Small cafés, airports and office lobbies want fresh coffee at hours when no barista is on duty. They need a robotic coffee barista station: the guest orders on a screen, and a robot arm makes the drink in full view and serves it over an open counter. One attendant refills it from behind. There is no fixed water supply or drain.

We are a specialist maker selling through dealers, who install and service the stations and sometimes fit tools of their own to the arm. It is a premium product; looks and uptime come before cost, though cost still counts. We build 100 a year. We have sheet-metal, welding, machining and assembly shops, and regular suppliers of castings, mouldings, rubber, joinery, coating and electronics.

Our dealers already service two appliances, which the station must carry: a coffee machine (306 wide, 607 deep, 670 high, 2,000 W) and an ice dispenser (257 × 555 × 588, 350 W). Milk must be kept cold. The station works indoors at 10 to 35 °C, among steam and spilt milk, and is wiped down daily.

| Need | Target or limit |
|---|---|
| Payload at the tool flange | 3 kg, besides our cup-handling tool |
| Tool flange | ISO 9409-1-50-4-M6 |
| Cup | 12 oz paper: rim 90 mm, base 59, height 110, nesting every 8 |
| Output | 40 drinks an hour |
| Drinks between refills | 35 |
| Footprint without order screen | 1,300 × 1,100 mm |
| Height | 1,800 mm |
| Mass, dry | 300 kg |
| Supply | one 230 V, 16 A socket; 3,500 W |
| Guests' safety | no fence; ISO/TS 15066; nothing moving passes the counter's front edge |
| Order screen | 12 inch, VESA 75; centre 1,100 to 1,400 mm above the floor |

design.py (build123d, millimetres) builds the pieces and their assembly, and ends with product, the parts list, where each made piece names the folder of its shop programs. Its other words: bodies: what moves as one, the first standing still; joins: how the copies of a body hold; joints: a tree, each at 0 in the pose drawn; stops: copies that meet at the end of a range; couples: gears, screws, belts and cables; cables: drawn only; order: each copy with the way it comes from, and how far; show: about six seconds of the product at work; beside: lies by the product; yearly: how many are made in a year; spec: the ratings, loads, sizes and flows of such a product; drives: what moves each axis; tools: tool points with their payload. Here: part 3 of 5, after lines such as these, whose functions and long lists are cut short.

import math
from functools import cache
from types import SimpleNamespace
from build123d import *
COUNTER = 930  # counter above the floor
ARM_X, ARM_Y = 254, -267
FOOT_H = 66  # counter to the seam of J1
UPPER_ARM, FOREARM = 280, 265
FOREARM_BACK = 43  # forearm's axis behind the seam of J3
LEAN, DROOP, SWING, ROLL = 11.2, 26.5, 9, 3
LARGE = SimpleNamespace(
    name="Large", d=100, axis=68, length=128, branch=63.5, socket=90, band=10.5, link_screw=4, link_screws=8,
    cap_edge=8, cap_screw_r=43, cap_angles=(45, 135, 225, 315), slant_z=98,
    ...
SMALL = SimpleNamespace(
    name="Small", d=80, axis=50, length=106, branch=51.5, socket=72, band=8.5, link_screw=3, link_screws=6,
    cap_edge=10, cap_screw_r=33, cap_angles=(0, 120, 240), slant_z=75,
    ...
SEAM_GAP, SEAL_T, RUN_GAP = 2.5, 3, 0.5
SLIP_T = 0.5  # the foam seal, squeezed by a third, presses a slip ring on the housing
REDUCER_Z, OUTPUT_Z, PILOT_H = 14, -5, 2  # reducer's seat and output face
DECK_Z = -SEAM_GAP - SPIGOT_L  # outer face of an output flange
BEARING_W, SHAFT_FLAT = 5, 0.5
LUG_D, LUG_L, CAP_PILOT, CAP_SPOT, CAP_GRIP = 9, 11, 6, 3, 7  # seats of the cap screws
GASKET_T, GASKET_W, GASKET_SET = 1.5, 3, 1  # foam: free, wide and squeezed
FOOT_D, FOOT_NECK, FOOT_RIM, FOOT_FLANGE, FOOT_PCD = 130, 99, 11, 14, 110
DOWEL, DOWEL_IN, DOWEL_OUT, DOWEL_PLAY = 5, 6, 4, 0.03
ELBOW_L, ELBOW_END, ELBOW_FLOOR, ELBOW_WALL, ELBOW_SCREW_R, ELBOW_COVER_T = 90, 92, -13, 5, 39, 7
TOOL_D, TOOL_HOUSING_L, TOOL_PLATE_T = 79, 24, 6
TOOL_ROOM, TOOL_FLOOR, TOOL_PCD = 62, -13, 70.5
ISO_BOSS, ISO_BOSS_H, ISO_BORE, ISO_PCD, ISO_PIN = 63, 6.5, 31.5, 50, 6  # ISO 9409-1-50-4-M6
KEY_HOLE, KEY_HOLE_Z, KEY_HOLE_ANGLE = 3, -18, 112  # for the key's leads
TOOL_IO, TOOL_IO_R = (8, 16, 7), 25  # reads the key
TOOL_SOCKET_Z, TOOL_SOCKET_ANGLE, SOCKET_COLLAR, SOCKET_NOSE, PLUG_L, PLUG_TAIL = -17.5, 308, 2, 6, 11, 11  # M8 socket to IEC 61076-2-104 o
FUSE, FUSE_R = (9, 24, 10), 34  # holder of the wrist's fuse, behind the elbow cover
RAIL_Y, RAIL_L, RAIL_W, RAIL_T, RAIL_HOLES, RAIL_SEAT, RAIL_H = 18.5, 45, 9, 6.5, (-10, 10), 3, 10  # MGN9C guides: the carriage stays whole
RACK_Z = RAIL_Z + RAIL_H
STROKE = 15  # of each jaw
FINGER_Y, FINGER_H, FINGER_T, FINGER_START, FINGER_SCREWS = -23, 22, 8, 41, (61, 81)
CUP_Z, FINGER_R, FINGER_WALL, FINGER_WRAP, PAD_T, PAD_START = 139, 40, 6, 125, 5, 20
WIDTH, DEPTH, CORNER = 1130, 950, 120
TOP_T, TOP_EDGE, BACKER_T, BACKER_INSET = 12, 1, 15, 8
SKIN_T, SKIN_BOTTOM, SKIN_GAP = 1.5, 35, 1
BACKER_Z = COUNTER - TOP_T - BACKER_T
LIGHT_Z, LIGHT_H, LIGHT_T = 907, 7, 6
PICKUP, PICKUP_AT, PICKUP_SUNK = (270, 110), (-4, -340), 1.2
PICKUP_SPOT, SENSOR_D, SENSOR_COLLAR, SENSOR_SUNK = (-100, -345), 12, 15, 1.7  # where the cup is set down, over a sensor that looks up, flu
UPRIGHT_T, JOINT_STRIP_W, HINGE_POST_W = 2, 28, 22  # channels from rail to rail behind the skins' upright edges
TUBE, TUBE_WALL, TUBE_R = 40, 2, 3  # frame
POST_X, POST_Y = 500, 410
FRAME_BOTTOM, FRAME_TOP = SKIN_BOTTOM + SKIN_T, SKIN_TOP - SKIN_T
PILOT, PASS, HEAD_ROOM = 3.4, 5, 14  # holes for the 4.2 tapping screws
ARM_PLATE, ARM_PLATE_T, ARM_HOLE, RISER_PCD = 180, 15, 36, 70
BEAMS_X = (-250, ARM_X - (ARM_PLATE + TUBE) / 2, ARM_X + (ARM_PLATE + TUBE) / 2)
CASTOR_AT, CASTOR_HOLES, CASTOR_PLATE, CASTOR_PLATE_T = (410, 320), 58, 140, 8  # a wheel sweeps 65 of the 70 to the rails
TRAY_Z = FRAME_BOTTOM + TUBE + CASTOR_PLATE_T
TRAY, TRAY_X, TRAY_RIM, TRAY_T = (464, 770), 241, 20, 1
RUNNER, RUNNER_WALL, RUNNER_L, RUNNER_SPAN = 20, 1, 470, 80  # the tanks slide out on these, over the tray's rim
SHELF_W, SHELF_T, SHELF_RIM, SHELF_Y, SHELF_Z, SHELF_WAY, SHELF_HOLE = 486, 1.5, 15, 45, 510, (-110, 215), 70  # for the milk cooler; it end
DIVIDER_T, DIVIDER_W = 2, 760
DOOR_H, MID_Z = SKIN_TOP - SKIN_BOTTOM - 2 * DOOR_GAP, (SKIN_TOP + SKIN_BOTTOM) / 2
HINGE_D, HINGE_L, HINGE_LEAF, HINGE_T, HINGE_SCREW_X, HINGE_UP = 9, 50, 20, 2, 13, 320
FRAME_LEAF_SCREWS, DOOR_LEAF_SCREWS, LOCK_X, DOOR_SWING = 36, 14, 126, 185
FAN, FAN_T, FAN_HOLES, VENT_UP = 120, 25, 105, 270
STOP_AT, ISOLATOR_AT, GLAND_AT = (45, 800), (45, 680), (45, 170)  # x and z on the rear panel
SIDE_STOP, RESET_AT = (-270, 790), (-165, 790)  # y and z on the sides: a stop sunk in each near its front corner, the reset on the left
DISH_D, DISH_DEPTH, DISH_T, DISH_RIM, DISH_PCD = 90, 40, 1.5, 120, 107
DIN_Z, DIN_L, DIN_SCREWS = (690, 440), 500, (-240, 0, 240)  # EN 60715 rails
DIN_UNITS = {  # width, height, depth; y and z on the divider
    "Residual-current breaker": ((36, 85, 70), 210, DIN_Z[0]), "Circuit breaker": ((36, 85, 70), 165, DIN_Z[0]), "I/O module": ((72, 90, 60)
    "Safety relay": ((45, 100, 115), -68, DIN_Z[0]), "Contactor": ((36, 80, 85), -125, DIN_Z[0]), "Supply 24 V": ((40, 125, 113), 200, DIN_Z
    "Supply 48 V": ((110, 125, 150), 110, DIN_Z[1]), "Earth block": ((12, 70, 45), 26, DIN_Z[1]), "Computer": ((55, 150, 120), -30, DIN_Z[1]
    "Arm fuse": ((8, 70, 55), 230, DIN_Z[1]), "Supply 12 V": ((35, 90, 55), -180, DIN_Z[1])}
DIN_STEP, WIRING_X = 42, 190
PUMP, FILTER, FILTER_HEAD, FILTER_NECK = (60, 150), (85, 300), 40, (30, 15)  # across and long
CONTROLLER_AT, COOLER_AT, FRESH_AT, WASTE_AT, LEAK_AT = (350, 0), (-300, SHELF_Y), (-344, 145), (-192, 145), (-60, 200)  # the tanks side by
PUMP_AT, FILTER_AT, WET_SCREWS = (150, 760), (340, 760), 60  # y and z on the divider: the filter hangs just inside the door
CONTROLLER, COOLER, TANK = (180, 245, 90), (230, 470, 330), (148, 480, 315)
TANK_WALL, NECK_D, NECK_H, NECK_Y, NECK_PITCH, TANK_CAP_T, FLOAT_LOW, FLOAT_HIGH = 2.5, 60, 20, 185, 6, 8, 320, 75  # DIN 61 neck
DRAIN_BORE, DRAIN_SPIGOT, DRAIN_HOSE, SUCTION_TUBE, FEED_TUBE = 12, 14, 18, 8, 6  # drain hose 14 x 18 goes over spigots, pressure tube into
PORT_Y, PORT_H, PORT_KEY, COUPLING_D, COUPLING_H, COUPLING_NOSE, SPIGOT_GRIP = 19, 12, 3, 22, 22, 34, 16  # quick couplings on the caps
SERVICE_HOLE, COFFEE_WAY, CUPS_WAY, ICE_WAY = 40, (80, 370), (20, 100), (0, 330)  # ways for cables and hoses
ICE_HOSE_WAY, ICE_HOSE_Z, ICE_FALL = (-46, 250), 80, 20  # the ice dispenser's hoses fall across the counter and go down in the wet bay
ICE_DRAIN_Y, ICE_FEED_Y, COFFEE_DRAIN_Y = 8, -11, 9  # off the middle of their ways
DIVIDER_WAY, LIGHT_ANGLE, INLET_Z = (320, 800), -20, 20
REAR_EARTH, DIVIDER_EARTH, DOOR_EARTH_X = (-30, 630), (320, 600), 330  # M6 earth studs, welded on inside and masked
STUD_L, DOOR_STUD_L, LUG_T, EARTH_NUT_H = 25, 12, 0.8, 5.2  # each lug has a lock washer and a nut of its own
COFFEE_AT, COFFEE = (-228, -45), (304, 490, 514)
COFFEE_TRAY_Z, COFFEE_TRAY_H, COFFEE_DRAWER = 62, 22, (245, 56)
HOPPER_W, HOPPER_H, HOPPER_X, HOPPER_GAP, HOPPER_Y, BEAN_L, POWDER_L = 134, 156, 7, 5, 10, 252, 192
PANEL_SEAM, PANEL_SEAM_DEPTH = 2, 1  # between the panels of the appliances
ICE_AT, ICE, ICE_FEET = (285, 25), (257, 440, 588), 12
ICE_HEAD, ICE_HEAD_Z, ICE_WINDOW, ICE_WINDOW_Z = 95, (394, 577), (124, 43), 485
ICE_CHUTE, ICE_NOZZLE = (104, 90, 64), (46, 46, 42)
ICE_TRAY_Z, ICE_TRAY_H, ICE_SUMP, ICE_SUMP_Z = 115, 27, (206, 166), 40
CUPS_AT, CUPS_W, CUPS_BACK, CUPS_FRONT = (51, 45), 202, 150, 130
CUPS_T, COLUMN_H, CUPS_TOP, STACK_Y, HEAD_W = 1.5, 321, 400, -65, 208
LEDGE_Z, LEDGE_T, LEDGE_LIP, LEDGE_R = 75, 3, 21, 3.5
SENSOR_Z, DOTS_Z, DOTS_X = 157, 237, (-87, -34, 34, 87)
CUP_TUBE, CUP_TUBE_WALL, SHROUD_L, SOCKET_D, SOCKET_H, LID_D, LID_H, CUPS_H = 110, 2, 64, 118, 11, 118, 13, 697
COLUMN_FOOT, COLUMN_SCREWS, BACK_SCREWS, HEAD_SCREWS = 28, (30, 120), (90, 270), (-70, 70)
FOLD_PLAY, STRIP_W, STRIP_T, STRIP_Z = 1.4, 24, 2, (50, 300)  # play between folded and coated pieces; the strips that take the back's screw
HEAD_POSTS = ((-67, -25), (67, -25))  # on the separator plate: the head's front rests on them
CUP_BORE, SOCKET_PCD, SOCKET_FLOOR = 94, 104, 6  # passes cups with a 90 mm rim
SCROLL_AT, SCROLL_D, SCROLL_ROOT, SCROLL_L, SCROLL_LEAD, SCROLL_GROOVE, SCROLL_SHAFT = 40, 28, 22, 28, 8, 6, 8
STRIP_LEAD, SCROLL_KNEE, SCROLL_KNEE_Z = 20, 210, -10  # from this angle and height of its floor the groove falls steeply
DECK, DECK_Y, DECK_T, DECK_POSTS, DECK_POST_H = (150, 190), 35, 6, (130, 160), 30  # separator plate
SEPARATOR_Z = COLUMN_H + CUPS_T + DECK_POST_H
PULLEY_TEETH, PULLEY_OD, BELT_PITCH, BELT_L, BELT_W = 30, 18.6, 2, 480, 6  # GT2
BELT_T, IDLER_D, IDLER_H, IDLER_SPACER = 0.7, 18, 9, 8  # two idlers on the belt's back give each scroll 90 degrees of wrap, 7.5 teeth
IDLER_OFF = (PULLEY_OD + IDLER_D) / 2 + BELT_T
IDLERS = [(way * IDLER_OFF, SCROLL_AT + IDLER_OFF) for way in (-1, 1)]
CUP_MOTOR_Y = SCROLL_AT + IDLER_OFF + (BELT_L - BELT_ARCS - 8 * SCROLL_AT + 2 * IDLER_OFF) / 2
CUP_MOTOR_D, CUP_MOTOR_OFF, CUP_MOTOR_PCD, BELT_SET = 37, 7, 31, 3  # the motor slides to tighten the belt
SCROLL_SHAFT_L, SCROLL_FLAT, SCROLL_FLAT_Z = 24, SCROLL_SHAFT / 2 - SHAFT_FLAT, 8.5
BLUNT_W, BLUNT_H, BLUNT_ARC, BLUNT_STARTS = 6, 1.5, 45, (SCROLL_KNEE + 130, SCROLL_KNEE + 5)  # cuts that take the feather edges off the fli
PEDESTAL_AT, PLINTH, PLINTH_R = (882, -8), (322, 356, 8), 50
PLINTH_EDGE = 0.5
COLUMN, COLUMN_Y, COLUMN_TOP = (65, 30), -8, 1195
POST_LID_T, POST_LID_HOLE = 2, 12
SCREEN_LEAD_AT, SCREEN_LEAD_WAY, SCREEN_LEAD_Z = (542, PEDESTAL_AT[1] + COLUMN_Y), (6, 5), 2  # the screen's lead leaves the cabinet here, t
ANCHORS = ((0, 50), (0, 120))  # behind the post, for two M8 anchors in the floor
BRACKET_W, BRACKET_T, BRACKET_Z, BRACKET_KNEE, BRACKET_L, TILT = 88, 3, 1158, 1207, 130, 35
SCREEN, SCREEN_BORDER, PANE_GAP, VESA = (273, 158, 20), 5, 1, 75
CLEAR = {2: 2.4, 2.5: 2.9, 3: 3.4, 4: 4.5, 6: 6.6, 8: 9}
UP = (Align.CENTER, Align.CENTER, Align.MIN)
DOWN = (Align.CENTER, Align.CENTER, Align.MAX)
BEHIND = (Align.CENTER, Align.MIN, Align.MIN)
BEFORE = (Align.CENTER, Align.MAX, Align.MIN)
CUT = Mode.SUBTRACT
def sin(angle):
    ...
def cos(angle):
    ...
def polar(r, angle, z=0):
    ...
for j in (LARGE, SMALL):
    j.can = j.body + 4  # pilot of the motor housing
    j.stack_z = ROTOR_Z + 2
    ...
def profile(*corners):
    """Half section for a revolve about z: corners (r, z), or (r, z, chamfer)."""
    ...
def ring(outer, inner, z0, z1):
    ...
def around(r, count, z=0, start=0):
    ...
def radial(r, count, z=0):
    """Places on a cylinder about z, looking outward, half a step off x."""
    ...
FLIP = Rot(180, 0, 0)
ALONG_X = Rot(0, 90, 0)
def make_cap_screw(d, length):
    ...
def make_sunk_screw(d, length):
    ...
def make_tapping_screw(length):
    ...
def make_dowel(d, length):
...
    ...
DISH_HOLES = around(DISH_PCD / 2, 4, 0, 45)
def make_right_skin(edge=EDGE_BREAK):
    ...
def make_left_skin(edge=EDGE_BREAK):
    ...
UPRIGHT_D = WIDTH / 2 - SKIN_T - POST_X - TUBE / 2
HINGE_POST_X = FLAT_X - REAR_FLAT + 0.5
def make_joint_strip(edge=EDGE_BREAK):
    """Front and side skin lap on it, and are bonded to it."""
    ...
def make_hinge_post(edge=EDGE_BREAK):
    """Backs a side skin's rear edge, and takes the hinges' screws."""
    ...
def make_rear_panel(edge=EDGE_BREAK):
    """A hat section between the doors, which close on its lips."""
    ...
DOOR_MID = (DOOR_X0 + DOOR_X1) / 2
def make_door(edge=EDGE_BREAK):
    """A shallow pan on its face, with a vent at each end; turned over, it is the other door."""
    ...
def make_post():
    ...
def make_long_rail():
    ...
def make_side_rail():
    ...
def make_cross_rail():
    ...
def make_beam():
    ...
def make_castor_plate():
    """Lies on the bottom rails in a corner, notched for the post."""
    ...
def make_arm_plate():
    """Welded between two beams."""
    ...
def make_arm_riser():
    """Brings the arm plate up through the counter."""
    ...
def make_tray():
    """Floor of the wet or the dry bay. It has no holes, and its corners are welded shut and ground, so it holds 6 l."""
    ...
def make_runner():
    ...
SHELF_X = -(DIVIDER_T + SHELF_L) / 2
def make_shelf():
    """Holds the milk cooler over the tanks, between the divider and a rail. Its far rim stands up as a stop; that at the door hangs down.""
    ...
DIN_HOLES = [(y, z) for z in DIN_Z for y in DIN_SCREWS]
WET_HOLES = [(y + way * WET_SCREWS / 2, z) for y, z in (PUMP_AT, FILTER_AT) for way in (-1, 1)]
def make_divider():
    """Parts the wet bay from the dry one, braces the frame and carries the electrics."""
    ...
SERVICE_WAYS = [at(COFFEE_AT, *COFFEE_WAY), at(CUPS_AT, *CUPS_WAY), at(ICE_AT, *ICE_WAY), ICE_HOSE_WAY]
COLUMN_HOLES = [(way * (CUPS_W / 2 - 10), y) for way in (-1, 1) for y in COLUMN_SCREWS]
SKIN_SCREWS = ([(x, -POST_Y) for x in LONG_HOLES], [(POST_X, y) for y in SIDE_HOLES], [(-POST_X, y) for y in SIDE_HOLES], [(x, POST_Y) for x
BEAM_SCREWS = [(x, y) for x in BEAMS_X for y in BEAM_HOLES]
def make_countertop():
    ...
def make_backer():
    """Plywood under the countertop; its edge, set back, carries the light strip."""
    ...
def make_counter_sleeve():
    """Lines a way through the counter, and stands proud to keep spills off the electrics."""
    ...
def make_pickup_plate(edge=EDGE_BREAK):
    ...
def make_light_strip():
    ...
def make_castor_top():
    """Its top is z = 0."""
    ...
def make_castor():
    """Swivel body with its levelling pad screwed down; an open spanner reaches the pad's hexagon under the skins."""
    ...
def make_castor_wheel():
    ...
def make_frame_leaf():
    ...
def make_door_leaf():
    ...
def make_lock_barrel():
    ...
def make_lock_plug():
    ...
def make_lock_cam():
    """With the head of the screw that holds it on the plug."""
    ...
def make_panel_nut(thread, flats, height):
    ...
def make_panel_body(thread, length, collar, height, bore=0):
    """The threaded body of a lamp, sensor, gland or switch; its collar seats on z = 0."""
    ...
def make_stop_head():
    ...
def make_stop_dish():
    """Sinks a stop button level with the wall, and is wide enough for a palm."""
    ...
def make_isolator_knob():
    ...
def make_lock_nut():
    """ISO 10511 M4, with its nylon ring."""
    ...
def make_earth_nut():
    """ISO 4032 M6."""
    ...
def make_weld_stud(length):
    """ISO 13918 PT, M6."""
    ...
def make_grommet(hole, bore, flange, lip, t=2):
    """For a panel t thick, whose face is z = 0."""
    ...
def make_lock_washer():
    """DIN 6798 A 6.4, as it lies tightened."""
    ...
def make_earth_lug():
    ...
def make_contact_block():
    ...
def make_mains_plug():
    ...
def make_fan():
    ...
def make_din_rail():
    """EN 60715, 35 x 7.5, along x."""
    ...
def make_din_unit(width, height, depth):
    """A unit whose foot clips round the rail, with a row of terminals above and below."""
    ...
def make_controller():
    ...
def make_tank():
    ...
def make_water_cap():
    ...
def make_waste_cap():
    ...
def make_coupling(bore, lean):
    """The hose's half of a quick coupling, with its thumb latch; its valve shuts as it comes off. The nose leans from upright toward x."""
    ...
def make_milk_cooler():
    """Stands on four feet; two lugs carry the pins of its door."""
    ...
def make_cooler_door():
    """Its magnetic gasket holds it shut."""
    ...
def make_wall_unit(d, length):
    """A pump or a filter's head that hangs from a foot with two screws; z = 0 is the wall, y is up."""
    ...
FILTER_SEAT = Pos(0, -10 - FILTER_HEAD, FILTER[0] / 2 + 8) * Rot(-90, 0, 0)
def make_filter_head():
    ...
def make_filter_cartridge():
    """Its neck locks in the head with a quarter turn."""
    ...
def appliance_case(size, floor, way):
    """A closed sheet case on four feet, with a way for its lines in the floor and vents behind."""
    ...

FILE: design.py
def make_grounds_drawer():
    with BuildPart() as drawer:
        with Locations((0, 1, 4)):
            Box(COFFEE_DRAWER[0] - 1, 200, COFFEE_DRAWER[1] - 0.5, align=BEHIND)
        with Locations((0, 4, 7)):
            Box(COFFEE_DRAWER[0] - 7, 194, COFFEE_DRAWER[1], align=BEHIND, mode=CUT)
    return drawer.part


def make_grinder():
    """Burrs of 64 over their motor; it hangs under a hopper."""
    with BuildPart() as grinder:
        revolve(profile((0, 0), (28, 0), (28, -20), (46, -20, 3), (46, -70, 3), (38, -70), (38, -175, 5), (0, -175)), Axis.Z)
        with Locations((0, -55, -55)):
            Box(24, 40, 26)
    return grinder.part


def make_brew_unit():
    """Chamber of 50 with two pistons between side plates, and its gear motor."""
    with BuildPart() as unit:
        with GridLocations(70, 0, 2, 1):
            Box(8, 130, 220, align=BEHIND)
        with Locations(Pos(0, 65, 120) * Rot(-15, 0, 0)):
            Cylinder(32, 90)
            Cylinder(12, 180)
        with Locations(Pos(35, 80, 50) * ALONG_X):
            Cylinder(28, 90, align=UP)
    return unit.part


def make_boiler():
    """Boiler and vibration pump on one base."""
    with BuildPart() as boiler:
        Box(150, 100, 4, align=UP)
        revolve(profile((0, 4), (20, 4), (20, 30), (45, 30, 12), (45, 230, 12), (0, 230)), Axis.Z)
        with Locations((-60, 0, 4)):
            Cylinder(14, 110, align=UP)
    return boiler.part


def make_ice_case():
    with BuildPart() as case:
        add(appliance_case(ICE, ICE_FEET, ICE_WAY))
        with BuildSketch(Plane.XY.offset(ICE_HEAD_Z[1])):  # seam of the lid
            with Locations((0, ICE[1] / 2)):
                Rectangle(*ICE[:2])
                Rectangle(ICE[0] - 2 * PANEL_SEAM_DEPTH, ICE[1] - 2 * PANEL_SEAM_DEPTH, mode=CUT)
        extrude(amount=PANEL_SEAM, mode=CUT)
        for y, outside, bore in ((ICE_DRAIN_Y, DRAIN_SPIGOT, DRAIN_BORE), (ICE_FEED_Y, 2 * FEED_TUBE, FEED_TUBE)):  # drain spigot and push-in fitting
            with Locations(Pos(2 - ICE[0] / 2, ICE_HOSE_WAY[1] - ICE_AT[1] + y, ICE_HOSE_Z) * ALONG_X):
                Cylinder(outside / 2, SPIGOT_GRIP + 2, align=DOWN)
                Cylinder(bore / 2, SPIGOT_GRIP + 2, align=DOWN, mode=CUT)
    return case.part


def make_ice_head():
    with BuildPart() as head:
        with Locations((0, 0, ICE_HEAD_Z[0])):
            Box(ICE[0], ICE_HEAD, ICE_HEAD_Z[1] - ICE_HEAD_Z[0], align=BEFORE)
        with Locations((0, -ICE_HEAD, ICE_WINDOW_Z)):
            Box(ICE_WINDOW[0], 4, ICE_WINDOW[1], mode=CUT)
    return head.part


def make_ice_display():
    with BuildPart() as display:
        with Locations((0, 1 - ICE_HEAD, ICE_WINDOW_Z)):
            Box(ICE_WINDOW[0], 2, ICE_WINDOW[1])
    return display.part


def make_ice_chute():
    with BuildPart() as chute:
        with Locations((0, 0, ICE_HEAD_Z[0] - ICE_CHUTE[2])):
            Box(*ICE_CHUTE, align=BEFORE)
            with Locations((0, 4 + ICE_NOZZLE[1] / 2 - ICE_CHUTE[1])):
                Box(*ICE_NOZZLE, align=DOWN)
                Box(ICE_NOZZLE[0] - 6, ICE_NOZZLE[1] - 6, ICE_NOZZLE[2], align=DOWN, mode=CUT)
    return chute.part

def make_ice_tray():
    with BuildPart() as tray:
        with Locations((0, 0, ICE_TRAY_Z)):
            Box(ICE[0], ICE_HEAD + 20, ICE_TRAY_H, align=BEFORE)
        fillet(tray.edges().filter_by(Axis.Z).group_by(Axis.Y)[0], 30)
        with Locations((0, -ICE_HEAD / 2 - 10, ICE_TRAY_Z + ICE_TRAY_H)), GridLocations(12, 0, 17, 1):  # grille
            Box(5, ICE_HEAD - 10, ICE_TRAY_H - 3, align=DOWN, mode=CUT)
    return tray.part


def make_ice_sump():
    with BuildPart() as sump:
        with BuildSketch(Plane.XZ):
            Polygon((-ICE_SUMP[1] / 2, ICE_SUMP_Z), (ICE_SUMP[1] / 2, ICE_SUMP_Z), (ICE_SUMP[0] / 2, ICE_TRAY_Z), (-ICE_SUMP[0] / 2, ICE_TRAY_Z), align=None)
        extrude(amount=ICE_HEAD)
        with Locations((0, 0, 4)):
            Box(ICE_SUMP[1], 50, ICE_SUMP_Z - 4, align=BEFORE)
    return sump.part


def make_ice_bin():
    """Insulated bin with its agitator, in front of the freezing cylinder."""
    with BuildPart() as store:
        Box(ICE[0] - 4, 300, 230, align=BEHIND)
        with Locations((0, 22, 22)):
            Box(ICE[0] - 48, 256, 210, align=BEHIND, mode=CUT)
        with Locations((0, 150, 22)):
            Cylinder(5, 140, align=UP)
            with Locations((0, 0, 70)):
                Box(170, 8, 8)
        with Locations((0, 335, 170)):
            Cylinder(40, 250, align=DOWN)
    return store.part


def make_ice_compressor():
    """Compressor, condenser and fan on one base."""
    with BuildPart() as unit:
        Box(230, 240, 4, align=UP)
        revolve(profile((0, 4), (40, 4), (40, 14), (70, 14, 20), (70, 165, 35), (0, 165)), Axis.Z)
        with Locations((-97, 0, 4)):
            Box(34, 220, 200, align=UP)
    return unit.part


# ---------------------------------------------------------------- cup dispenser

CUPS_MID = (CUPS_BACK - CUPS_FRONT) / 2
CUPS_L = CUPS_BACK + CUPS_FRONT
STRIP_X, HEAD_SCREW_Z = CUPS_W / 2 - CUPS_T - STRIP_W / 2, COLUMN_H + 15
BACK_HOLES = [(way * STRIP_X, z) for way in (-1, 1) for z in BACK_SCREWS]
HEAD_PLACE = Pos(0, CUPS_MID, CUPS_TOP) * Rot(0, 180, 0)
HEAD_HOLES = [Pos(x, CUPS_BACK, HEAD_SCREW_Z) * Rot(-90, 0, 0) for x in HEAD_SCREWS]  # all screws of head and back face the free rear
SCROLLS = [polar(SCROLL_AT * math.sqrt(2), 45 + 90 * k) for k in range(4)]


def make_cup_column():
    x, t = (CUPS_W - CUPS_T) / 2, CUPS_T
    with BuildPart() as column:
        extrude(folded(Plane.XY.offset(2 * t), t, (-x, CUPS_BACK), (-x, t / 2), (x, t / 2), (x, CUPS_BACK)), amount=COLUMN_H - 2 * t, dir=(0, 0, 1))
        for way in (-1, 1):  # feet
            extrude(folded(Plane.XZ.offset(-8), t, (way * x, 20), (way * x, t / 2), (way * (CUPS_W / 2 - COLUMN_FOOT), t / 2)), amount=CUPS_BACK - 8, dir=(0, 1, 0))
        with Locations(COLUMN_HOLES):
            Cylinder(PASS / 2, t, align=UP, mode=CUT)
        with BuildSketch(Plane.XZ):
            with Locations((0, SENSOR_Z)):
                Circle(SENSOR_D / 2 + 0.1)
            with Locations([(x, DOTS_Z) for x in DOTS_X]):
                Circle(2)
        extrude(amount=-t, mode=CUT)
    return column.part


def make_cup_back():
    """Closes the column."""
    with BuildPart() as back:
        with BuildSketch(Plane.XZ):
            with Locations((0, 5)):
                Rectangle(CUPS_W - 2 * CUPS_T - FOLD_PLAY, COLUMN_H - 8, align=(Align.CENTER, Align.MIN))
            with Locations(BACK_HOLES):
                Circle(PASS / 2, mode=CUT)
        extrude(amount=CUPS_T)
    return back.part


def make_back_strip():
    """Welded inside the column, for the back's screws."""
    with BuildPart() as strip:
        with BuildSketch(Plane.XZ):
            with Locations((0, STRIP_Z[0])):
                Rectangle(STRIP_W, STRIP_Z[1] - STRIP_Z[0], align=(Align.CENTER, Align.MIN))
            with Locations([(0, z) for z in BACK_SCREWS]):
                Circle(PILOT / 2, mode=CUT)
        extrude(amount=STRIP_T)
    return strip.part


def make_cup_ledge():
    t = LEDGE_T
    with BuildPart() as ledge:
        extrude(folded(Plane.YZ, t, (t / 2 - CUPS_FRONT, -LEDGE_LIP), (t / 2 - CUPS_FRONT, -t / 2), (-t / 2, -t / 2), (-t / 2, -LEDGE_LIP), radius=LEDGE_R), amount=CUPS_W / 2, both=True)
    return ledge.part


def make_cup_floor():
    """Floor of the head, on top of the column; the head lies against its rear, and has play at the other sides."""
    with BuildPart() as floor:
        with Locations((0, CUPS_MID + FOLD_PLAY / 2)):
            add(pan(HEAD_W - 2 * CUPS_T - FOLD_PLAY, CUPS_L - 2 * CUPS_T - FOLD_PLAY, 25, CUPS_T))
        with Locations((0, STACK_Y)):
            Hole(CUP_BORE / 2 + 2)
            with Locations((0, CUP_MOTOR_Y + CUP_MOTOR_OFF)):
                Hole(CUP_MOTOR_D / 2 + 5)
            with Locations((0, DECK_Y)), GridLocations(*DECK_POSTS, 2, 2):
                Hole(CLEAR[3] / 2)
        with Locations([Pos(0, 0, -COLUMN_H) * p for p in HEAD_HOLES]):
            Cylinder(PILOT / 2, 8, mode=CUT)
    return floor.part


def make_cup_head():
    """A pan that lies on its top."""
    with BuildPart() as head:
        add(pan(HEAD_W, CUPS_L, CUPS_TOP - COLUMN_H, CUPS_T))
        with Locations((0, STACK_Y - CUPS_MID)):
            Hole(CUP_BORE / 2)
            with PolarLocations(SOCKET_PCD / 2, 4):
                Hole(CLEAR[3] / 2)
        with Locations([HEAD_PLACE.inverse() * p for p in HEAD_HOLES]):
            Cylinder(PASS / 2, 8, mode=CUT)
    return head.part


def make_cup_shroud():
    with BuildPart() as shroud:
        revolve(ring(CUP_TUBE, CUP_TUBE - 2 * CUP_TUBE_WALL, -SHROUD_L, 0), Axis.Z)
    return shroud.part


def make_tube_socket():
    with BuildPart() as socket:
        revolve(profile((CUP_BORE / 2, 0), (SOCKET_D / 2, 0), (SOCKET_D / 2, SOCKET_H, 1), (CUP_TUBE / 2 + 0.1, SOCKET_H, 0.5), (CUP_TUBE / 2 + 0.1, SOCKET_FLOOR), (CUP_BORE / 2, SOCKET_FLOOR, 2)), Axis.Z)
        with PolarLocations(SOCKET_PCD / 2, 4):
            Cylinder(1.5, SOCKET_FLOOR, align=UP, mode=CUT)
    return socket.part


CUP_TUBE_L = CUPS_H - 3 - CUPS_TOP - SOCKET_FLOOR


def make_cup_tube():
    with BuildPart() as tube:
        revolve(ring(CUP_TUBE, CUP_TUBE - 2 * CUP_TUBE_WALL, 0, CUP_TUBE_L), Axis.Z)
    return tube.part


def make_tube_lid():
    with BuildPart() as lid:
        revolve(profile((0, 0), (LID_D / 2, 0, 1), (LID_D / 2, -LID_H, 1), (CUP_TUBE / 2 + 0.4, -LID_H, 0.5), (CUP_TUBE / 2 + 0.4, -3), (0, -3)), Axis.Z)
    return lid.part


CUP_MOTOR_SCREWS = [Pos(0, CUP_MOTOR_Y + CUP_MOTOR_OFF) * p for p in around(CUP_MOTOR_PCD / 2, 6, 0, 30)[:3]]  # those clear of the pulley


def make_separator_plate():
    """Carries the four scrolls and their motor."""
    with BuildPart() as plate:
        with BuildSketch():
            with Locations((0, DECK_Y)):
                RectangleRounded(*DECK, 8)
                with GridLocations(*DECK_POSTS, 2, 2):
                    Circle(CLEAR[3] / 2, mode=CUT)
            Circle(CUP_BORE / 2, mode=CUT)
            with Locations(SCROLLS):
                Circle(5, mode=CUT)
            with Locations(IDLERS):
                Circle(2.5, mode=CUT)
            with Locations(*HEAD_POSTS):
                Circle(1.5, mode=CUT)
            with Locations((0, CUP_MOTOR_Y)):
                SlotCenterToCenter(BELT_SET, 12.4, rotation=90, mode=CUT)
            with Locations(CUP_MOTOR_SCREWS):
                SlotCenterToCenter(BELT_SET, CLEAR[3], rotation=90, mode=CUT)
        extrude(amount=DECK_T)
    return plate.part


def scroll_groove(lead):
    with BuildPart() as turn:
        sweep(ring(SCROLL_D + 2, SCROLL_ROOT, 0, SCROLL_GROOVE), Edge.make_helix(lead, lead, SCROLL_ROOT / 2), is_frenet=True)
    return turn.part


def make_scroll():
    """A worm in whose groove the cups' rims ride. Its flight enters between the two lowest rims 2 thick and swells to a wedge of 14,
    which forces rims of 3 to 17 apart, 9 more than they nest: one turn strips off one cup, while the stack rides on the flight's top."""
    with BuildPart() as scroll:
        Cylinder(SCROLL_D / 2, SCROLL_L, align=DOWN, rotation=(0, 0, 90))
        for lead, turns in ((SCROLL_LEAD, (0, 1)), (STRIP_LEAD, (-1, -2))):
            for k in turns:
                add(Pos(0, 0, SCROLL_KNEE_Z + k * lead) * Rot(0, 0, SCROLL_KNEE) * scroll_groove(lead), mode=CUT)
        for start, z in zip(BLUNT_STARTS, (-BLUNT_H, -SCROLL_L)):
            with BuildSketch(Plane.XY.offset(z)):
                SlotArc(Edge.make_circle((SCROLL_ROOT + BLUNT_W) / 2 + 0.1, start_angle=start, end_angle=start + BLUNT_ARC), BLUNT_W)
            extrude(amount=BLUNT_H, mode=CUT)
        revolve(profile((0, 0), (SCROLL_SHAFT / 2 - 0.03, 0), (SCROLL_SHAFT / 2 - 0.03, SCROLL_SHAFT_L, 0.5), (0, SCROLL_SHAFT_L)), Axis.Z)
        with Locations((SCROLL_FLAT, 0, SCROLL_FLAT_Z)):  # drives it, and times its groove with the others
            Box(2, SCROLL_SHAFT, SCROLL_SHAFT_L, align=(Align.MIN, Align.CENTER, Align.MIN), mode=CUT)
    return scroll.part


def make_scroll_bush():
    with BuildPart() as bush:
        revolve(profile((4, 1), (7.5, 1), (7.5, 0), (5.015, 0), (5.015, -6.5, 0.4), (4, -6.5)), Axis.Z)
    return bush.part


@cache
def make_pulley(bore, flanged):
    """Those of the scrolls have no flanges, and so stay out of the cups' way."""
    with BuildPart() as pulley:
        with BuildSketch(Plane.XY.offset(8)):
            Circle(PULLEY_OD / 2)
            with PolarLocations(PULLEY_OD / 2 - 0.2, PULLEY_TEETH):
                Circle(0.6, mode=CUT)
        extrude(amount=7)
        Cylinder(8, 8, align=UP)
        if flanged:
            with Locations((0, 0, 7), (0, 0, 15)):
                Cylinder(11, 1, align=UP)
        Hole(bore / 2)
        with Locations(Pos(0, 0, 3.5) * ALONG_X):
            Cylinder(2, 9, align=UP, mode=CUT)
    return pulley.part


def make_idler():
    r, top = IDLER_D / 2, IDLER_H - 0.2
    with BuildPart() as wheel:
        revolve(profile((5.05, 0.2), (r + 2, 0.2), (r + 2, 1.2), (r, 1.2), (r, top - 1), (r + 2, top - 1), (r + 2, top), (5.05, top), (5.05, top - 1), (4.05, top - 1), (4.05, 1.2), (5.05, 1.2)), Axis.Z)
    return wheel.part


def make_idler_hub():
    """The inner rings of the idler's two bearings."""
    top = IDLER_H - 1.15
    with BuildPart() as hub:
        revolve(profile((2.5, 0), (5, 0), (5, 1.15), (4, 1.15), (4, top), (5, top), (5, IDLER_H), (2.5, IDLER_H)), Axis.Z)
    return hub.part


def make_idler_spacer():
    with BuildPart() as spacer:
        revolve(ring(10, 5.2, 0, IDLER_SPACER), Axis.Z)
    return spacer.part


def belt_loop(r):
    """What lies within the belt, where that passes r from the pulleys' axes."""
    with BuildSketch() as loop:
        RectangleRounded(2 * (SCROLL_AT + r), 2 * (SCROLL_AT + r), r)
        SlotCenterPoint((0, CUP_MOTOR_Y / 2), (0, CUP_MOTOR_Y), 2 * r)
        fillet(loop.vertices().filter_by(lambda v: abs(abs(v.X) - r) + abs(v.Y - SCROLL_AT - r) < 0.01), IDLER_OFF - r)
    return loop.sketch


def make_belt():
    r = PULLEY_OD / 2
    with BuildPart() as belt:
        with BuildSketch():
            add(belt_loop(r + BELT_T))
            add(belt_loop(r), mode=CUT)
            with Locations([polar(SCROLL_AT + r - 0.1, a) + polar(s, a + 90) for a in (0, 180, 270) for s in range(5 - SCROLL_AT, SCROLL_AT - 4, BELT_PITCH)]):
                Circle(0.55)
        extrude(amount=BELT_W)
    return belt.part


def make_cup_motor():
    with BuildPart() as motor:
        with Locations((0, CUP_MOTOR_OFF)):
            Cylinder(CUP_MOTOR_D / 2, 26.5, align=DOWN)
            Cylinder(17.25, 63, align=DOWN)
        Cylinder(6, 6, align=UP)
        Cylinder(3.03, 12, mode=CUT)
        with Locations((0, -CUP_MOTOR_Y)), Locations(CUP_MOTOR_SCREWS):
            Cylinder(1.5, 5, align=DOWN, mode=CUT)
    return motor.part


def make_cup_motor_shaft():
    with BuildPart() as shaft:
        revolve(ring(6, 0, -5.9, 21), Axis.Z)
        with Locations((2.5, 0, 8)):
            Box(2, 6, 14, align=(Align.MIN, Align.CENTER, Align.MIN), mode=CUT)
    return shaft.part


# ---------------------------------------------------------------- pedestal

KNEE = Vector(0, COLUMN_Y - COLUMN[1] / 2 - BRACKET_T / 2, BRACKET_KNEE)
SCREEN_PLACE = Pos(KNEE) * Rot(90 - TILT, 0, 0) * Pos(0, SCREEN[1] / 2 + 2, BRACKET_T / 2)  # the middle of the screen's back


def make_pedestal_foot(edge=PLINTH_EDGE):
    with BuildPart() as foot:
        with BuildSketch():
            RectangleRounded(*PLINTH[:2], PLINTH_R)
            with Locations((0, COLUMN_Y)):  # drains and vents the post
                Circle(6, mode=CUT)
            with Locations(*ANCHORS):
                Circle(CLEAR[8] / 2, mode=CUT)
        extrude(amount=PLINTH[2])
        if edge:
            chamfer([e for face in foot.faces().filter_by(Axis.Z) for e in face.outer_wire().edges()], edge)
        with Locations((0, COLUMN_Y)):  # groove for the screen's lead
            Box(PLINTH[0], *SCREEN_LEAD_WAY, align=(Align.MAX, Align.CENTER, Align.MIN), mode=CUT)
    return foot.part


def make_pedestal_post():
    with BuildPart() as post:
        with BuildSketch():
            RectangleRounded(*COLUMN, TUBE_R)
            RectangleRounded(COLUMN[0] - 2 * TUBE_WALL, COLUMN[1] - 2 * TUBE_WALL, TUBE_R - TUBE_WALL, mode=CUT)
        extrude(amount=COLUMN_TOP - PLINTH[2])
    return post.part


def make_post_lid():
    """Closes the post's top."""
    with BuildPart() as lid:
        with BuildSketch():
            RectangleRounded(COLUMN[0] - TUBE_WALL, COLUMN[1] - TUBE_WALL, TUBE_R - TUBE_WALL / 2)
            Circle(POST_LID_HOLE / 2, mode=CUT)
        extrude(amount=POST_LID_T)
    return lid.part


def make_lead_cover():
    """Lies over the screen's lead, from the cabinet to the pedestal's foot."""
    with BuildPart() as cover:
        with BuildSketch(Plane.YZ):
            Polygon((-25, 0), (25, 0), (12, 9), (-12, 9), align=None)
            Rectangle(*SCREEN_LEAD_WAY, align=(Align.CENTER, Align.MIN), mode=CUT)
        extrude(amount=PEDESTAL_AT[0] - (PLINTH[0] + WIDTH) / 2 - 3)
    return cover.part


def make_screen_bracket():
    with BuildPart() as bracket:
        extrude(folded(Plane.YZ, BRACKET_T, (KNEE.Y, BRACKET_Z), (KNEE.Y, KNEE.Z), (KNEE.Y + BRACKET_L * sin(TILT), KNEE.Z + BRACKET_L * cos(TILT))), amount=BRACKET_W / 2, both=True)
        with Locations(SCREEN_PLACE):  # VESA 75, and a way for the lead
            Cylinder(10, 3 * BRACKET_T, mode=CUT)
            with GridLocations(VESA, VESA, 2, 2):
                Cylinder(CLEAR[4] / 2, 3 * BRACKET_T, mode=CUT)
    return bracket.part


def make_screen_case():
    with BuildPart() as case:
        with BuildSketch():
            RectangleRounded(*SCREEN[:2], 6)
        extrude(amount=SCREEN[2])
        chamfer(case.edges().group_by(Axis.Z)[0], 4)
        with Locations((0, 0, SCREEN[2])):
            Box(SCREEN[0] - 2 * (SCREEN_BORDER - PANE_GAP), SCREEN[1] - 2 * (SCREEN_BORDER - PANE_GAP), 2, align=DOWN, mode=CUT)
        with GridLocations(VESA, VESA, 2, 2):
            Cylinder(2, 8, align=UP, mode=CUT)
    return case.part


def make_screen_glass():
    with BuildPart() as glass:
        with Locations((0, 0, SCREEN[2])):
            Box(SCREEN[0] - 2 * SCREEN_BORDER, SCREEN[1] - 2 * SCREEN_BORDER, 2, align=DOWN)
    return glass.part


# ---------------------------------------------------------------- places

X, Y, Z = Vector(1, 0, 0), Vector(0, 1, 0), Vector(0, 0, 1)


def frame(origin, x, z):
    return Plane(origin, x_dir=x, z_dir=z).location


def point(place, *xyz):
    return (place * Pos(*xyz)).position if xyz else place.position


def heading(place, *xyz):
    return (point(place, *(xyz or (0, 0, 1))) - place.position).normalized()


UPPER_WAY, FORE_WAY, TOOL_WAY = Vector(-sin(LEAN), 0, cos(LEAN)), Vector(-cos(DROOP), 0, -sin(DROOP)), Vector(-cos(SWING), sin(SWING), 0)
SEAM_1 = Vector(ARM_X, ARM_Y, COUNTER + FOOT_H)
SEAM_2 = SEAM_1 + Z * LARGE.axis - Y * (LARGE.branch + SEAM_GAP)
SEAM_3 = SEAM_2 + UPPER_WAY * UPPER_ARM
SEAM_4 = SEAM_3 + FORE_WAY * FOREARM + Y * (FOREARM_BACK - SMALL.axis)
SEAM_5 = SEAM_4 - Y * (SMALL.branch + SEAM_GAP) - Z * SMALL.axis
SEAM_6 = SEAM_5 - Z * (SMALL.branch + SEAM_GAP) + TOOL_WAY * SMALL.axis
SIZES = [LARGE] * 3 + [SMALL] * 3
HOUSINGS = [frame(SEAM_1, -Y, Z), frame(SEAM_2, UPPER_WAY, -Y), frame(SEAM_3, -UPPER_WAY, -Y), frame(SEAM_4, -FORE_WAY, Y), frame(SEAM_5, Y, Z), frame(SEAM_6, Z, -TOOL_WAY)]
OUTPUTS = [frame(SEAM_1, X, Z), frame(SEAM_2, Z, -Y), frame(SEAM_3, FORE_WAY, -Y), frame(SEAM_4, Z, Y), frame(SEAM_5, -TOOL_WAY, Z), frame(SEAM_6, Z, -TOOL_WAY) * Rot(0, 0, ROLL - 15)]
BRANCHES = [h * branch_place(j) for h, j in zip(HOUSINGS, SIZES)]
BIG, LITTLE = HOUSINGS[:3], HOUSINGS[3:]
BUSHES = [p * Pos(0, 0, floor) for p, floor in zip(OUTPUTS, (DECK_Z, DECK_Z, ELBOW_FLOOR, DECK_Z, DECK_Z, TOOL_FLOOR))]
UPPER_PLACE = frame((SEAM_2 + SEAM_3) / 2 - Y * LARGE.axis, Y, UPPER_WAY)
ELBOW_BACK = OUTPUTS[2] * Pos(0, 0, -ELBOW_L) * FLIP
GRIPPER = frame(SEAM_6 + TOOL_WAY * (TOOL_HOUSING_L + TOOL_PLATE_T + ISO_BOSS_H), Z.cross(TOOL_WAY), TOOL_WAY) * Rot(0, 0, -ROLL)
TOOL_FLANGE = GRIPPER * Rot(0, 0, -45)
TOOL_PLUG = OUTPUTS[5] * TOOL_SOCKET * Pos(0, 0, SOCKET_COLLAR)
TOOL_IO_PLACE = OUTPUTS[5] * Rot(0, 0, KEY_HOLE_ANGLE) * Pos(TOOL_IO_R, 0, TOOL_FLOOR) * FLIP
FUSE_PLACE = OUTPUTS[2] * Pos(-FUSE_R, 0, ELBOW_FLOOR) * FLIP
JAW_SIDES = [GRIPPER, GRIPPER * Rot(0, 0, 180)]
FINGERS = [side * Pos(0, way * FINGER_Y, CUP_Z) * Rot(90, 0, 0) for side, way in zip(JAW_SIDES, (1, -1))]
RACKS = [side * Pos(-STROKE / 2, -RAIL_Y, RACK_Z) for side in JAW_SIDES]

ARM_BASE = Pos(ARM_X, ARM_Y, COUNTER)
ARM_PLATE_PLACE = Pos(ARM_X, ARM_Y, BACKER_Z)
LOW_Z, HIGH_Z = FRAME_BOTTOM + TUBE / 2, FRAME_TOP - TUBE / 2
OVER = Rot(0, 180, 0)
CASTORS = [Pos(x * CASTOR_AT[0], y * CASTOR_AT[1], TRAY_Z - CASTOR_PLATE_T) * Rot(0, 0, 90 * k) for k, (x, y) in enumerate(((1, 1), (-1, 1), (-1, -1), (1, -1)))]
SIDES = [Pos(0, 0, MID_Z), Pos(0, 0, MID_Z) * OVER]
DOORS = [side * Pos(DOOR_MID, DEPTH / 2, 0) * Rot(90, 0, 0) for side in SIDES]
HINGES = [side * on_rear(HINGE_X, up) for side in SIDES for up in (-HINGE_UP, HINGE_UP)]
LOCKS = [side * on_rear(LOCK_X, 0) for side in SIDES]
FANS = [on_rear(way * DOOR_MID, MID_Z + VENT_UP) for way in (1, -1)]
DRY_WALL, WET_WALL = frame(X * DIVIDER_T / 2, Y, X), frame(-X * DIVIDER_T / 2, -Y, -X)
FLOOR_Z, COOLER_Z = TRAY_Z + TRAY_T, SHELF_Z + SHELF_T
TANKS = [Pos(*p, FLOOR_Z + RUNNER) for p in (FRESH_AT, WASTE_AT)]
NECKS = [p * Pos(0, NECK_Y, TANK[2] + NECK_H) for p in TANKS]
PORTS = [neck * Pos(0, y, TANK_CAP_T) for neck, y in ((NECKS[0], -PORT_Y), (NECKS[1], -PORT_Y), (NECKS[1], PORT_Y))]  # water, the ice dispenser's drain, the coffee machine's drain
FLOAT_PLUGS = [neck * Pos(0, 0, TANK_CAP_T + SOCKET_COLLAR) * Rot(0, 0, 180) for neck in NECKS]
COOLER_PLACE, FILTER_PLACE = Pos(*COOLER_AT, COOLER_Z), WET_WALL * Pos(-FILTER_AT[0], FILTER_AT[1])
PICKUP_SENSOR = Pos(*PICKUP_SPOT, COUNTER - SENSOR_SUNK)
DISHES = [on_side(*SIDE_STOP, way) for way in (1, -1)]
STOP_PLACES = [on_rear(*STOP_AT), *(p * Pos(0, 0, -DISH_DEPTH) for p in DISHES)]
RESET = on_side(*RESET_AT, -1)
EARTHS = [(on_rear(*REAR_EARTH) * Pos(0, 0, -SKIN_T) * FLIP, STUD_L, (180, 90, 0)), (DRY_WALL * Pos(*DIVIDER_EARTH), STUD_L, (0, 120, 270)),  # place, stud, ways of the lugs: the incoming earth lies lowest
          *((side * on_rear(DOOR_EARTH_X, 0) * Pos(0, 0, -SKIN_T) * FLIP, DOOR_STUD_L, (180,)) for side in SIDES)]
LUGS = [p * Pos(0, 0, LUG_T + k * (2 * LUG_T + EARTH_NUT_H)) * Rot(0, 0, a) for p, _, ways in EARTHS for k, a in enumerate(ways)]
COFFEE_PLACE, ICE_PLACE, CUPS_PLACE = (Pos(*p, COUNTER) for p in (COFFEE_AT, ICE_AT, CUPS_AT))
HOPPERS_X = [HOPPER_X + way * (HOPPER_W + HOPPER_GAP) / 2 for way in (-1, 1)]
SENSOR_PLACE = CUPS_PLACE * Pos(0, 0, SENSOR_Z) * Rot(90, 0, 0)
STACK = CUPS_PLACE * Pos(0, STACK_Y, 0)
SEPARATOR = STACK * Pos(0, 0, SEPARATOR_Z)
SCROLL_PLACES = [SEPARATOR * Pos(p) * Rot(0, 0, 90 * k) for k, p in enumerate(SCROLLS)]
CUP_MOTOR = SEPARATOR * Pos(0, CUP_MOTOR_Y, 0)
DECK_PLACES = [SEPARATOR * Pos(0, DECK_Y, 0) * p for p in GridLocations(*DECK_POSTS, 2, 2)]
PULLEY_Z, HEAD_POST_H = DECK_T + 1, round(CUPS_TOP - CUPS_T - SEPARATOR_Z - DECK_T)
IDLER_PLACES = [SEPARATOR * Pos(*p, DECK_T + IDLER_SPACER) for p in IDLERS]
PEDESTAL = Pos(*PEDESTAL_AT)
PEDESTAL_POST = PEDESTAL * Pos(0, COLUMN_Y, PLINTH[2])
POST_LID = PEDESTAL * Pos(0, COLUMN_Y, COLUMN_TOP)
MAINS_PLUG = Pos(GLAND_AT[0], DEPTH / 2 + 130, 18.5) * ALONG_X * Pos(0, 0, 120)


def each(places, local):
    return [place * p for place in places for p in local]


def din(name, k=0):
    size, y, z = DIN_UNITS[name]
    return DRY_WALL * Pos(y - k * DIN_STEP, z, 0)


def din_unit(name):
    return make_din_unit(*DIN_UNITS[name][0])


def all_joints(local):
    return [h * p for h, j in zip(HOUSINGS, SIZES) for p in local(j)]


def output_screws(j):
    return [p * FLIP for p in around(j.out_pcd / 2, 8, OUTPUT_Z - j.out_grip)]


def rotor_screws(j):
    return around(j.in_pcd / 2, 6, j.in_z + j.hub_l)


if __name__ == "__main__":
    m3x6, m3x10, m3x12, m3x16 = (make_cap_screw(3, length) for length in (6, 10, 12, 16))
    sheet_screw, long_screw = make_tapping_screw(9.5), make_tapping_screw(13)
    built = cache(lambda make, size=None: make(LARGE if size == "Large" else SMALL) if size else make())
    assembly = Compound(children=[
        *[Pos(x * POST_X, y * POST_Y, MID_Z) * Rot(90, 0, 0) * built(make_post) for y in (-1, 1) for x in (-1, 1)],  # Post
        *[Pos(0, y * POST_Y, z) * Rot(0, 0, 90) * turn * built(make_long_rail) for z, turn in ((LOW_Z, OVER), (HIGH_Z, Pos())) for y in (-1, 1)],  # Long rail
        *[Pos(x * POST_X, 0, z) * turn * built(make_side_rail) for z, turn in ((LOW_Z, OVER), (HIGH_Z, Pos())) for x in (-1, 1)],  # Side rail
        *[Pos(x, 0, z - TUBE / 2) * built(make_cross_rail) for x, z in ((FRESH_AT[0] + RUNNER_SPAN / 2, TRAY_Z), (0, TRAY_Z), (-POST_X, SHELF_Z + TUBE / 2), (0, BACKER_Z), (WASTE_AT[0], TRAY_Z))],  # Cross rail
        Pos(SHELF_X, SHELF_Y, SHELF_Z) * make_shelf(),  # Shelf-1
        *[Pos(x, 0, BACKER_Z - TUBE / 2) * built(make_beam) for x in BEAMS_X],  # Beam
        *[p * built(make_castor_plate) for p in CASTORS],  # Castor plate
        Pos() * make_divider(),  # Divider-1
        ARM_PLATE_PLACE * make_arm_plate(),  # Arm plate-1
        *[side * Pos((WIDTH - UPRIGHT_D) / 2 - SKIN_T, JOINT_STRIP_W - FLAT_Y) * Rot(0, 0, 180) * built(make_joint_strip) for side in SIDES],  # Joint strip
        *[side * Pos(HINGE_POST_X, (DEPTH - UPRIGHT_D) / 2 - SKIN_T) * Rot(0, 0, -90) * built(make_hinge_post) for side in SIDES],  # Hinge post
        *[p * built(make_castor_top) for p in CASTORS],  # Castor top
        *[p * built(make_castor) for p in CASTORS],  # Castor
        *[p * built(make_castor_wheel) for p in CASTORS],  # Castor wheel
        *[p * Pos(0, 0, -4) * FLIP * make_cap_screw(6, 10) for p in each(CASTORS, GridLocations(CASTOR_HOLES, CASTOR_HOLES, 2, 2))],  # Castor screw
        *[Pos(way * TRAY_X, 0, TRAY_Z) * built(make_tray) for way in (-1, 1)],  # Tray
        *[p * Pos(way * RUNNER_SPAN / 2, 0, -RUNNER / 2) * built(make_runner) for p in TANKS for way in (-1, 1)],  # Runner
        SIDES[0] * make_front_skin(),  # Front skin-1
        SIDES[0] * make_right_skin(),  # Right skin-1
        SIDES[1] * make_left_skin(),  # Left skin-1
        SIDES[0] * make_rear_panel(),  # Rear panel-1
        *[Pos(x, y, FRAME_TOP - TUBE_WALL) * FLIP * sheet_screw for side in SKIN_SCREWS for x, y in side],  # Skin screw
        *[Pos(x, y, FRAME_BOTTOM + TUBE_WALL) * sheet_screw for side in SKIN_SCREWS for x, y in side],  # Skin screw
        *[p * built(make_door) for p in DOORS],  # Door

        *[p * built(make_frame_leaf) for p in HINGES],  # Frame leaf
        *[p * built(make_door_leaf) for p in HINGES],  # Door leaf
        *[side * on_rear(*p) * Pos(0, 0, HINGE_T) * sheet_screw for holes in (DOOR_LEAF_HOLES, FRAME_LEAF_HOLES) for side in SIDES for p in holes],  # Hinge screw
        *[p * built(make_lock_barrel) for p in LOCKS],  # Lock barrel
        *[p * built(make_lock_plug) for p in LOCKS],  # Lock plug
        *[p * built(make_lock_cam) for p in LOCKS],  # Lock cam
        *[p * Pos(0, 0, -SKIN_T) * make_panel_nut(19, 22, 3) for p in LOCKS],  # Lock nut
        *[p * Pos(0, 0, -SKIN_T) * FLIP * built(make_fan) for p in FANS],  # Fan
        *[p * make_cap_screw(4, 35) for p in each(FANS, GridLocations(FAN_HOLES, FAN_HOLES, 2, 2))],  # Fan screw
        *[p * Pos(0, 0, -SKIN_T - FAN_T) * FLIP * built(make_lock_nut) for p in each(FANS, GridLocations(FAN_HOLES, FAN_HOLES, 2, 2))],  # Fan nut
        Pos(0, 0, BACKER_Z) * make_backer(),  # Backer-1
        Pos(0, 0, COUNTER) * make_countertop(),  # Countertop-1
        *[Pos(x, y, BACKER_Z - TUBE_WALL) * FLIP * long_screw for x, y in BEAM_SCREWS],  # Counter screw
        *[Pos(x, y, COUNTER) * built(make_counter_sleeve) for x, y in SERVICE_WAYS],  # Counter sleeve
        Pos(*PICKUP_AT, COUNTER - PICKUP_SUNK) * make_pickup_plate(),  # Pickup plate-1
        PICKUP_SENSOR * make_panel_body(SENSOR_D, 40, SENSOR_COLLAR, 2),  # Pickup sensor-1
        Pos(*PICKUP_SPOT, COUNTER - TOP_T) * make_panel_nut(SENSOR_D, 17, 4),  # Pickup sensor nut-1
        Pos(0, 0, LIGHT_Z) * make_light_strip(),  # Light strip-1
        LAMP_PLACE * make_panel_body(8, 18, 11, 3),  # Pilot lamp-1
        LAMP_PLACE * Pos(0, 0, -SKIN_T - 0.15) * make_panel_nut(8, 10, 2.5),  # Lamp nut-1
        *[p * make_panel_body(22, 16, 29.5, 11) for p in STOP_PLACES],  # Stop button
        *[p * built(make_stop_head) for p in STOP_PLACES],  # Stop head
        *[p * Pos(0, 0, -SKIN_T) * make_panel_nut(22, 27, 6) for p in STOP_PLACES],  # Stop nut
        *[p * built(make_contact_block) for p in STOP_PLACES],  # Stop contacts
        *[p * built(make_stop_dish) for p in DISHES],  # Stop dish
        *[p * Pos(0, 0, DISH_T) * sheet_screw for p in each(DISHES, DISH_HOLES)],  # Dish screw
        RESET * make_panel_body(22, 16, 29.5, 11),  # Reset switch-1
        RESET * Pos(0, 0, -SKIN_T) * make_panel_nut(22, 27, 6),  # Reset nut-1
        RESET * built(make_contact_block),  # Reset contacts-1
        on_rear(*ISOLATOR_AT) * make_panel_body(22, 16, 48, 8),  # Isolator-1
        on_rear(*ISOLATOR_AT) * make_isolator_knob(),  # Isolator knob-1
        on_rear(*ISOLATOR_AT) * Pos(0, 0, -SKIN_T) * make_panel_nut(22, 27, 6),  # Isolator nut-1
        on_rear(*ISOLATOR_AT) * make_contact_block(),  # Isolator contacts-1
        on_rear(*GLAND_AT) * make_panel_body(20, 9, 25, 24, 10),  # Cable gland-1
        on_rear(*GLAND_AT) * Pos(0, 0, -SKIN_T) * make_panel_nut(20, 26, 5),  # Gland nut-1
        MAINS_PLUG * make_mains_plug(),  # Mains plug-1
        *[DRY_WALL * Pos(0, z, 0) * built(make_din_rail) for z in DIN_Z],  # DIN rail
        *[DRY_WALL * Pos(y, z, 1) * sheet_screw for y, z in DIN_HOLES],  # DIN screw
        DRY_WALL * Pos(*DIVIDER_WAY) * make_grommet(SERVICE_HOLE, 32, 48, 2.2),  # Divider grommet-1
        *[p * make_weld_stud(length) for p, length, _ in EARTHS[:2]],  # Earth stud
        *[p * make_weld_stud(length) for p, length, _ in EARTHS[2:]],  # Door stud
        *[p * Pos(0, 0, LUG_T) * built(make_lock_washer) for p in LUGS],  # Earth lock washer
        *[p * built(make_earth_lug) for p in LUGS],  # Earth lug
        *[p * Pos(0, 0, 2 * LUG_T) * built(make_earth_nut) for p in LUGS],  # Earth nut
        din("Residual-current breaker") * din_unit("Residual-current breaker"),  # Residual-current breaker-1
        *[din("Circuit breaker", k) * din_unit("Circuit breaker") for k in range(3)],  # Circuit breaker
        din("I/O module") * din_unit("I/O module"),  # IO module-1
        din("Safety relay") * din_unit("Safety relay"),  # Safety relay-1
        *[din("Contactor", k) * din_unit("Contactor") for k in range(2)],  # Contactor
        din("Supply 24 V") * din_unit("Supply 24 V"),  # Supply 24 V-1
        din("Supply 48 V") * din_unit("Supply 48 V"),  # Supply 48 V-1
        din("Supply 12 V") * din_unit("Supply 12 V"),  # Supply 12 V-1
        din("Earth block") * din_unit("Earth block"),  # Earth block-1
        din("Computer") * din_unit("Computer"),  # Computer-1
        din("Router") * din_unit("Router"),  # Router-1
        din("Arm fuse") * din_unit("Arm fuse"),  # Arm fuse-1
        Pos(*CONTROLLER_AT, FLOOR_Z) * make_controller(),  # Arm controller-1
        COOLER_PLACE * make_milk_cooler(),  # Milk cooler-1
        COOLER_PLACE * make_cooler_door(),  # Cooler door-1
        TANKS[0] * built(make_tank),  # Water tank-1
        TANKS[1] * built(make_tank),  # Waste tank-1
        NECKS[0] * make_water_cap(),  # Water level switch-1
        NECKS[1] * make_waste_cap(),  # Waste level switch-1
        PORTS[0] * make_coupling(SUCTION_TUBE, 90),  # Water coupling-1
        *[p * make_coupling(DRAIN_BORE, 45) for p in PORTS[1:]],  # Drain coupling
        *[p * built(make_tool_plug) for p in FLOAT_PLUGS],  # Float plug
        Pos(*LEAK_AT, FLOOR_Z) * make_potted_unit(30, 40, 12),  # Leak sensor-1
        WET_WALL * Pos(-PUMP_AT[0], PUMP_AT[1]) * make_wall_unit(*PUMP),  # Feed pump-1
        FILTER_PLACE * make_filter_head(),  # Filter head-1
        FILTER_PLACE * FILTER_SEAT * make_filter_cartridge(),  # Water filter-1
        *[WET_WALL * Pos(-y, z, 3) * sheet_screw for y, z in WET_HOLES],  # Wall screw

        ARM_BASE * make_arm_riser(),  # Arm riser-1
        *[ARM_BASE * p * make_cap_screw(8, 30) for p in around(RISER_PCD / 2, 4, -10)],  # Riser screw
        *[ARM_BASE * Pos(x, y, -DOWEL_IN) * make_dowel(DOWEL, DOWEL_IN + DOWEL_OUT) for x, y in FOOT_DOWELS],  # Foot dowel
        OUTPUTS[0] * make_foot(),  # Foot-1
        *[ARM_BASE * p * make_cap_screw(6, 25) for p in around(FOOT_PCD / 2, 4, FOOT_FLANGE, 45)],  # Foot screw
        UPPER_PLACE * make_upper_arm(),  # Upper arm-1
        OUTPUTS[2] * make_forearm(),  # Forearm-1
        ELBOW_BACK * make_elbow_cover(),  # Elbow cover-1
        *[ELBOW_BACK * p * m3x10 for p in around(ELBOW_SCREW_R, 4, ELBOW_COVER_T - 3.5, 45)],  # Elbow screw
        FUSE_PLACE * make_potted_unit(*FUSE),  # Wrist fuse-1
        OUTPUTS[1] * make_large_output_flange(),  # Large output flange-1
        *[p * built(make_small_output_flange) for p in OUTPUTS[3:5]],  # Small output flange
        *[p * built(make_large_housing) for p in BIG],  # Large housing
        *[p * built(make_large_cap) for p in BIG],  # Large cap
        *[p * built(make_large_motor_housing) for p in BIG],  # Large motor housing
        *[p * built(make_large_rotor_shaft) for p in BIG],  # Large rotor shaft
        *[p * built(make_large_centre_tube) for p in OUTPUTS[:3]],  # Large centre tube
        *[p * slant(LARGE, GASKET_SET - GASKET_T).location * built(make_large_cap_gasket) for p in BIG],  # Large cap gasket
        *[p * Pos(0, 0, 0.1 - LARGE.band) * built(make_large_band) for p in BRANCHES[:3]],  # Large band
        OUTPUTS[0] * Pos(0, 0, -SLIP_T - SEAL_T) * built(make_large_seal),  # Large red seal-1
        *[p * Pos(0, 0, -SLIP_T - SEAL_T) * built(make_large_seal) for p in OUTPUTS[1:3]],  # Large seal
        *[p * Pos(0, 0, -SLIP_T) * built(make_large_slip_ring) for p in OUTPUTS[:3]],  # Large slip ring
        *[p * built(make_reducer_housing, "Large") for p in BIG],  # Large reducer
        *[p * built(make_reducer_output, "Large") for p in OUTPUTS[:3]],  # Large reducer output
        *[p * built(make_reducer_input, "Large") for p in BIG],  # Large wave generator
        *[p * built(make_stator, "Large") for p in BIG],  # Large stator
        *[p * built(make_windings, "Large") for p in BIG],  # Large windings
        *[p * built(make_rotor, "Large") for p in BIG],  # Large rotor
        *[p * built(make_brake, "Large") for p in BIG],  # Large brake
        *[p * built(make_brake_disc, "Large") for p in BIG],  # Large brake disc
        *[p * built(make_large_motor_hub) for p in BIG],  # Large motor hub
        *[p * built(make_motor_ring, "Large") for p in BIG],  # Large motor encoder ring
        *[p * built(make_large_output_hub) for p in BIG],  # Large output hub
        *[p * built(make_output_ring, "Large") for p in BIG],  # Large output encoder ring
        *[p * Pos(0, 0, LARGE.wall_z) * make_bearing_ring(LARGE.journal, LARGE.bearing, BEARING_W, True) for p in BIG],  # Large bearing inner
        *[p * Pos(0, 0, LARGE.in_z + 0.1) * make_bearing_ring(LARGE.tube, LARGE.tube_bearing, LARGE.tube_bearing_w, True) for p in BIG],  # Large tube bearing inner
        *[p * Pos(0, 0, LARGE.wall_z) * make_bearing_ring(LARGE.journal, LARGE.bearing, BEARING_W, False) for p in BIG],  # Large bearing outer
        *[p * Pos(0, 0, LARGE.in_z + 0.1) * make_bearing_ring(LARGE.tube, LARGE.tube_bearing, LARGE.tube_bearing_w, False) for p in BIG],  # Large tube bearing outer
        *[p * FLIP * m3x16 for p in each(BIG, flange_holes(LARGE, REDUCER_Z - LARGE.flange_t))],  # Large reducer screw
        *[p * make_cap_screw(LARGE.out_screw, 10) for p in each(OUTPUTS[:3], output_screws(LARGE))],  # Large output screw
        *[p * make_sunk_screw(LARGE.link_screw, 10) for p in each(BRANCHES[:3], radial(LARGE.link_r, LARGE.link_screws, -LARGE.link_at))],  # Large link screw
        *[p * Pos(0, 0, CAP_GRIP - CAP_SPOT) * m3x12 for p in each(BIG, [Pos(s) for s in LARGE.cap_seats])],  # Large cap screw
        *[p * built(make_small_housing) for p in LITTLE],  # Small housing
        *[p * built(make_small_cap) for p in LITTLE],  # Small cap
        *[p * built(make_small_motor_housing) for p in LITTLE],  # Small motor housing
        *[p * built(make_small_rotor_shaft) for p in LITTLE],  # Small rotor shaft
        *[p * built(make_small_centre_tube) for p in OUTPUTS[3:]],  # Small centre tube
        *[p * slant(SMALL, GASKET_SET - GASKET_T).location * built(make_small_cap_gasket) for p in LITTLE],  # Small cap gasket
        *[p * Pos(0, 0, 0.1 - SMALL.band) * built(make_small_band) for p in BRANCHES[3:]],  # Small band
        OUTPUTS[5] * Pos(0, 0, -SLIP_T - SEAL_T) * built(make_small_seal),  # Small red seal-1
        *[p * Pos(0, 0, -SLIP_T - SEAL_T) * built(make_small_seal) for p in OUTPUTS[3:5]],  # Small seal
        *[p * Pos(0, 0, -SLIP_T) * built(make_small_slip_ring) for p in OUTPUTS[3:]],  # Small slip ring
        *[p * built(make_reducer_housing, "Small") for p in LITTLE],  # Small reducer
        *[p * built(make_reducer_output, "Small") for p in OUTPUTS[3:]],  # Small reducer output
        *[p * built(make_reducer_input, "Small") for p in LITTLE],  # Small wave generator
        *[p * built(make_stator, "Small") for p in LITTLE],  # Small stator
        *[p * built(make_windings, "Small") for p in LITTLE],  # Small windings
        *[p * built(make_rotor, "Small") for p in LITTLE],  # Small rotor
        *[p * built(make_brake, "Small") for p in LITTLE],  # Small brake
        *[p * built(make_brake_disc, "Small") for p in LITTLE],  # Small brake disc
        *[p * built(make_small_motor_hub) for p in LITTLE],  # Small motor hub
        *[p * built(make_motor_ring, "Small") for p in LITTLE],  # Small motor encoder ring
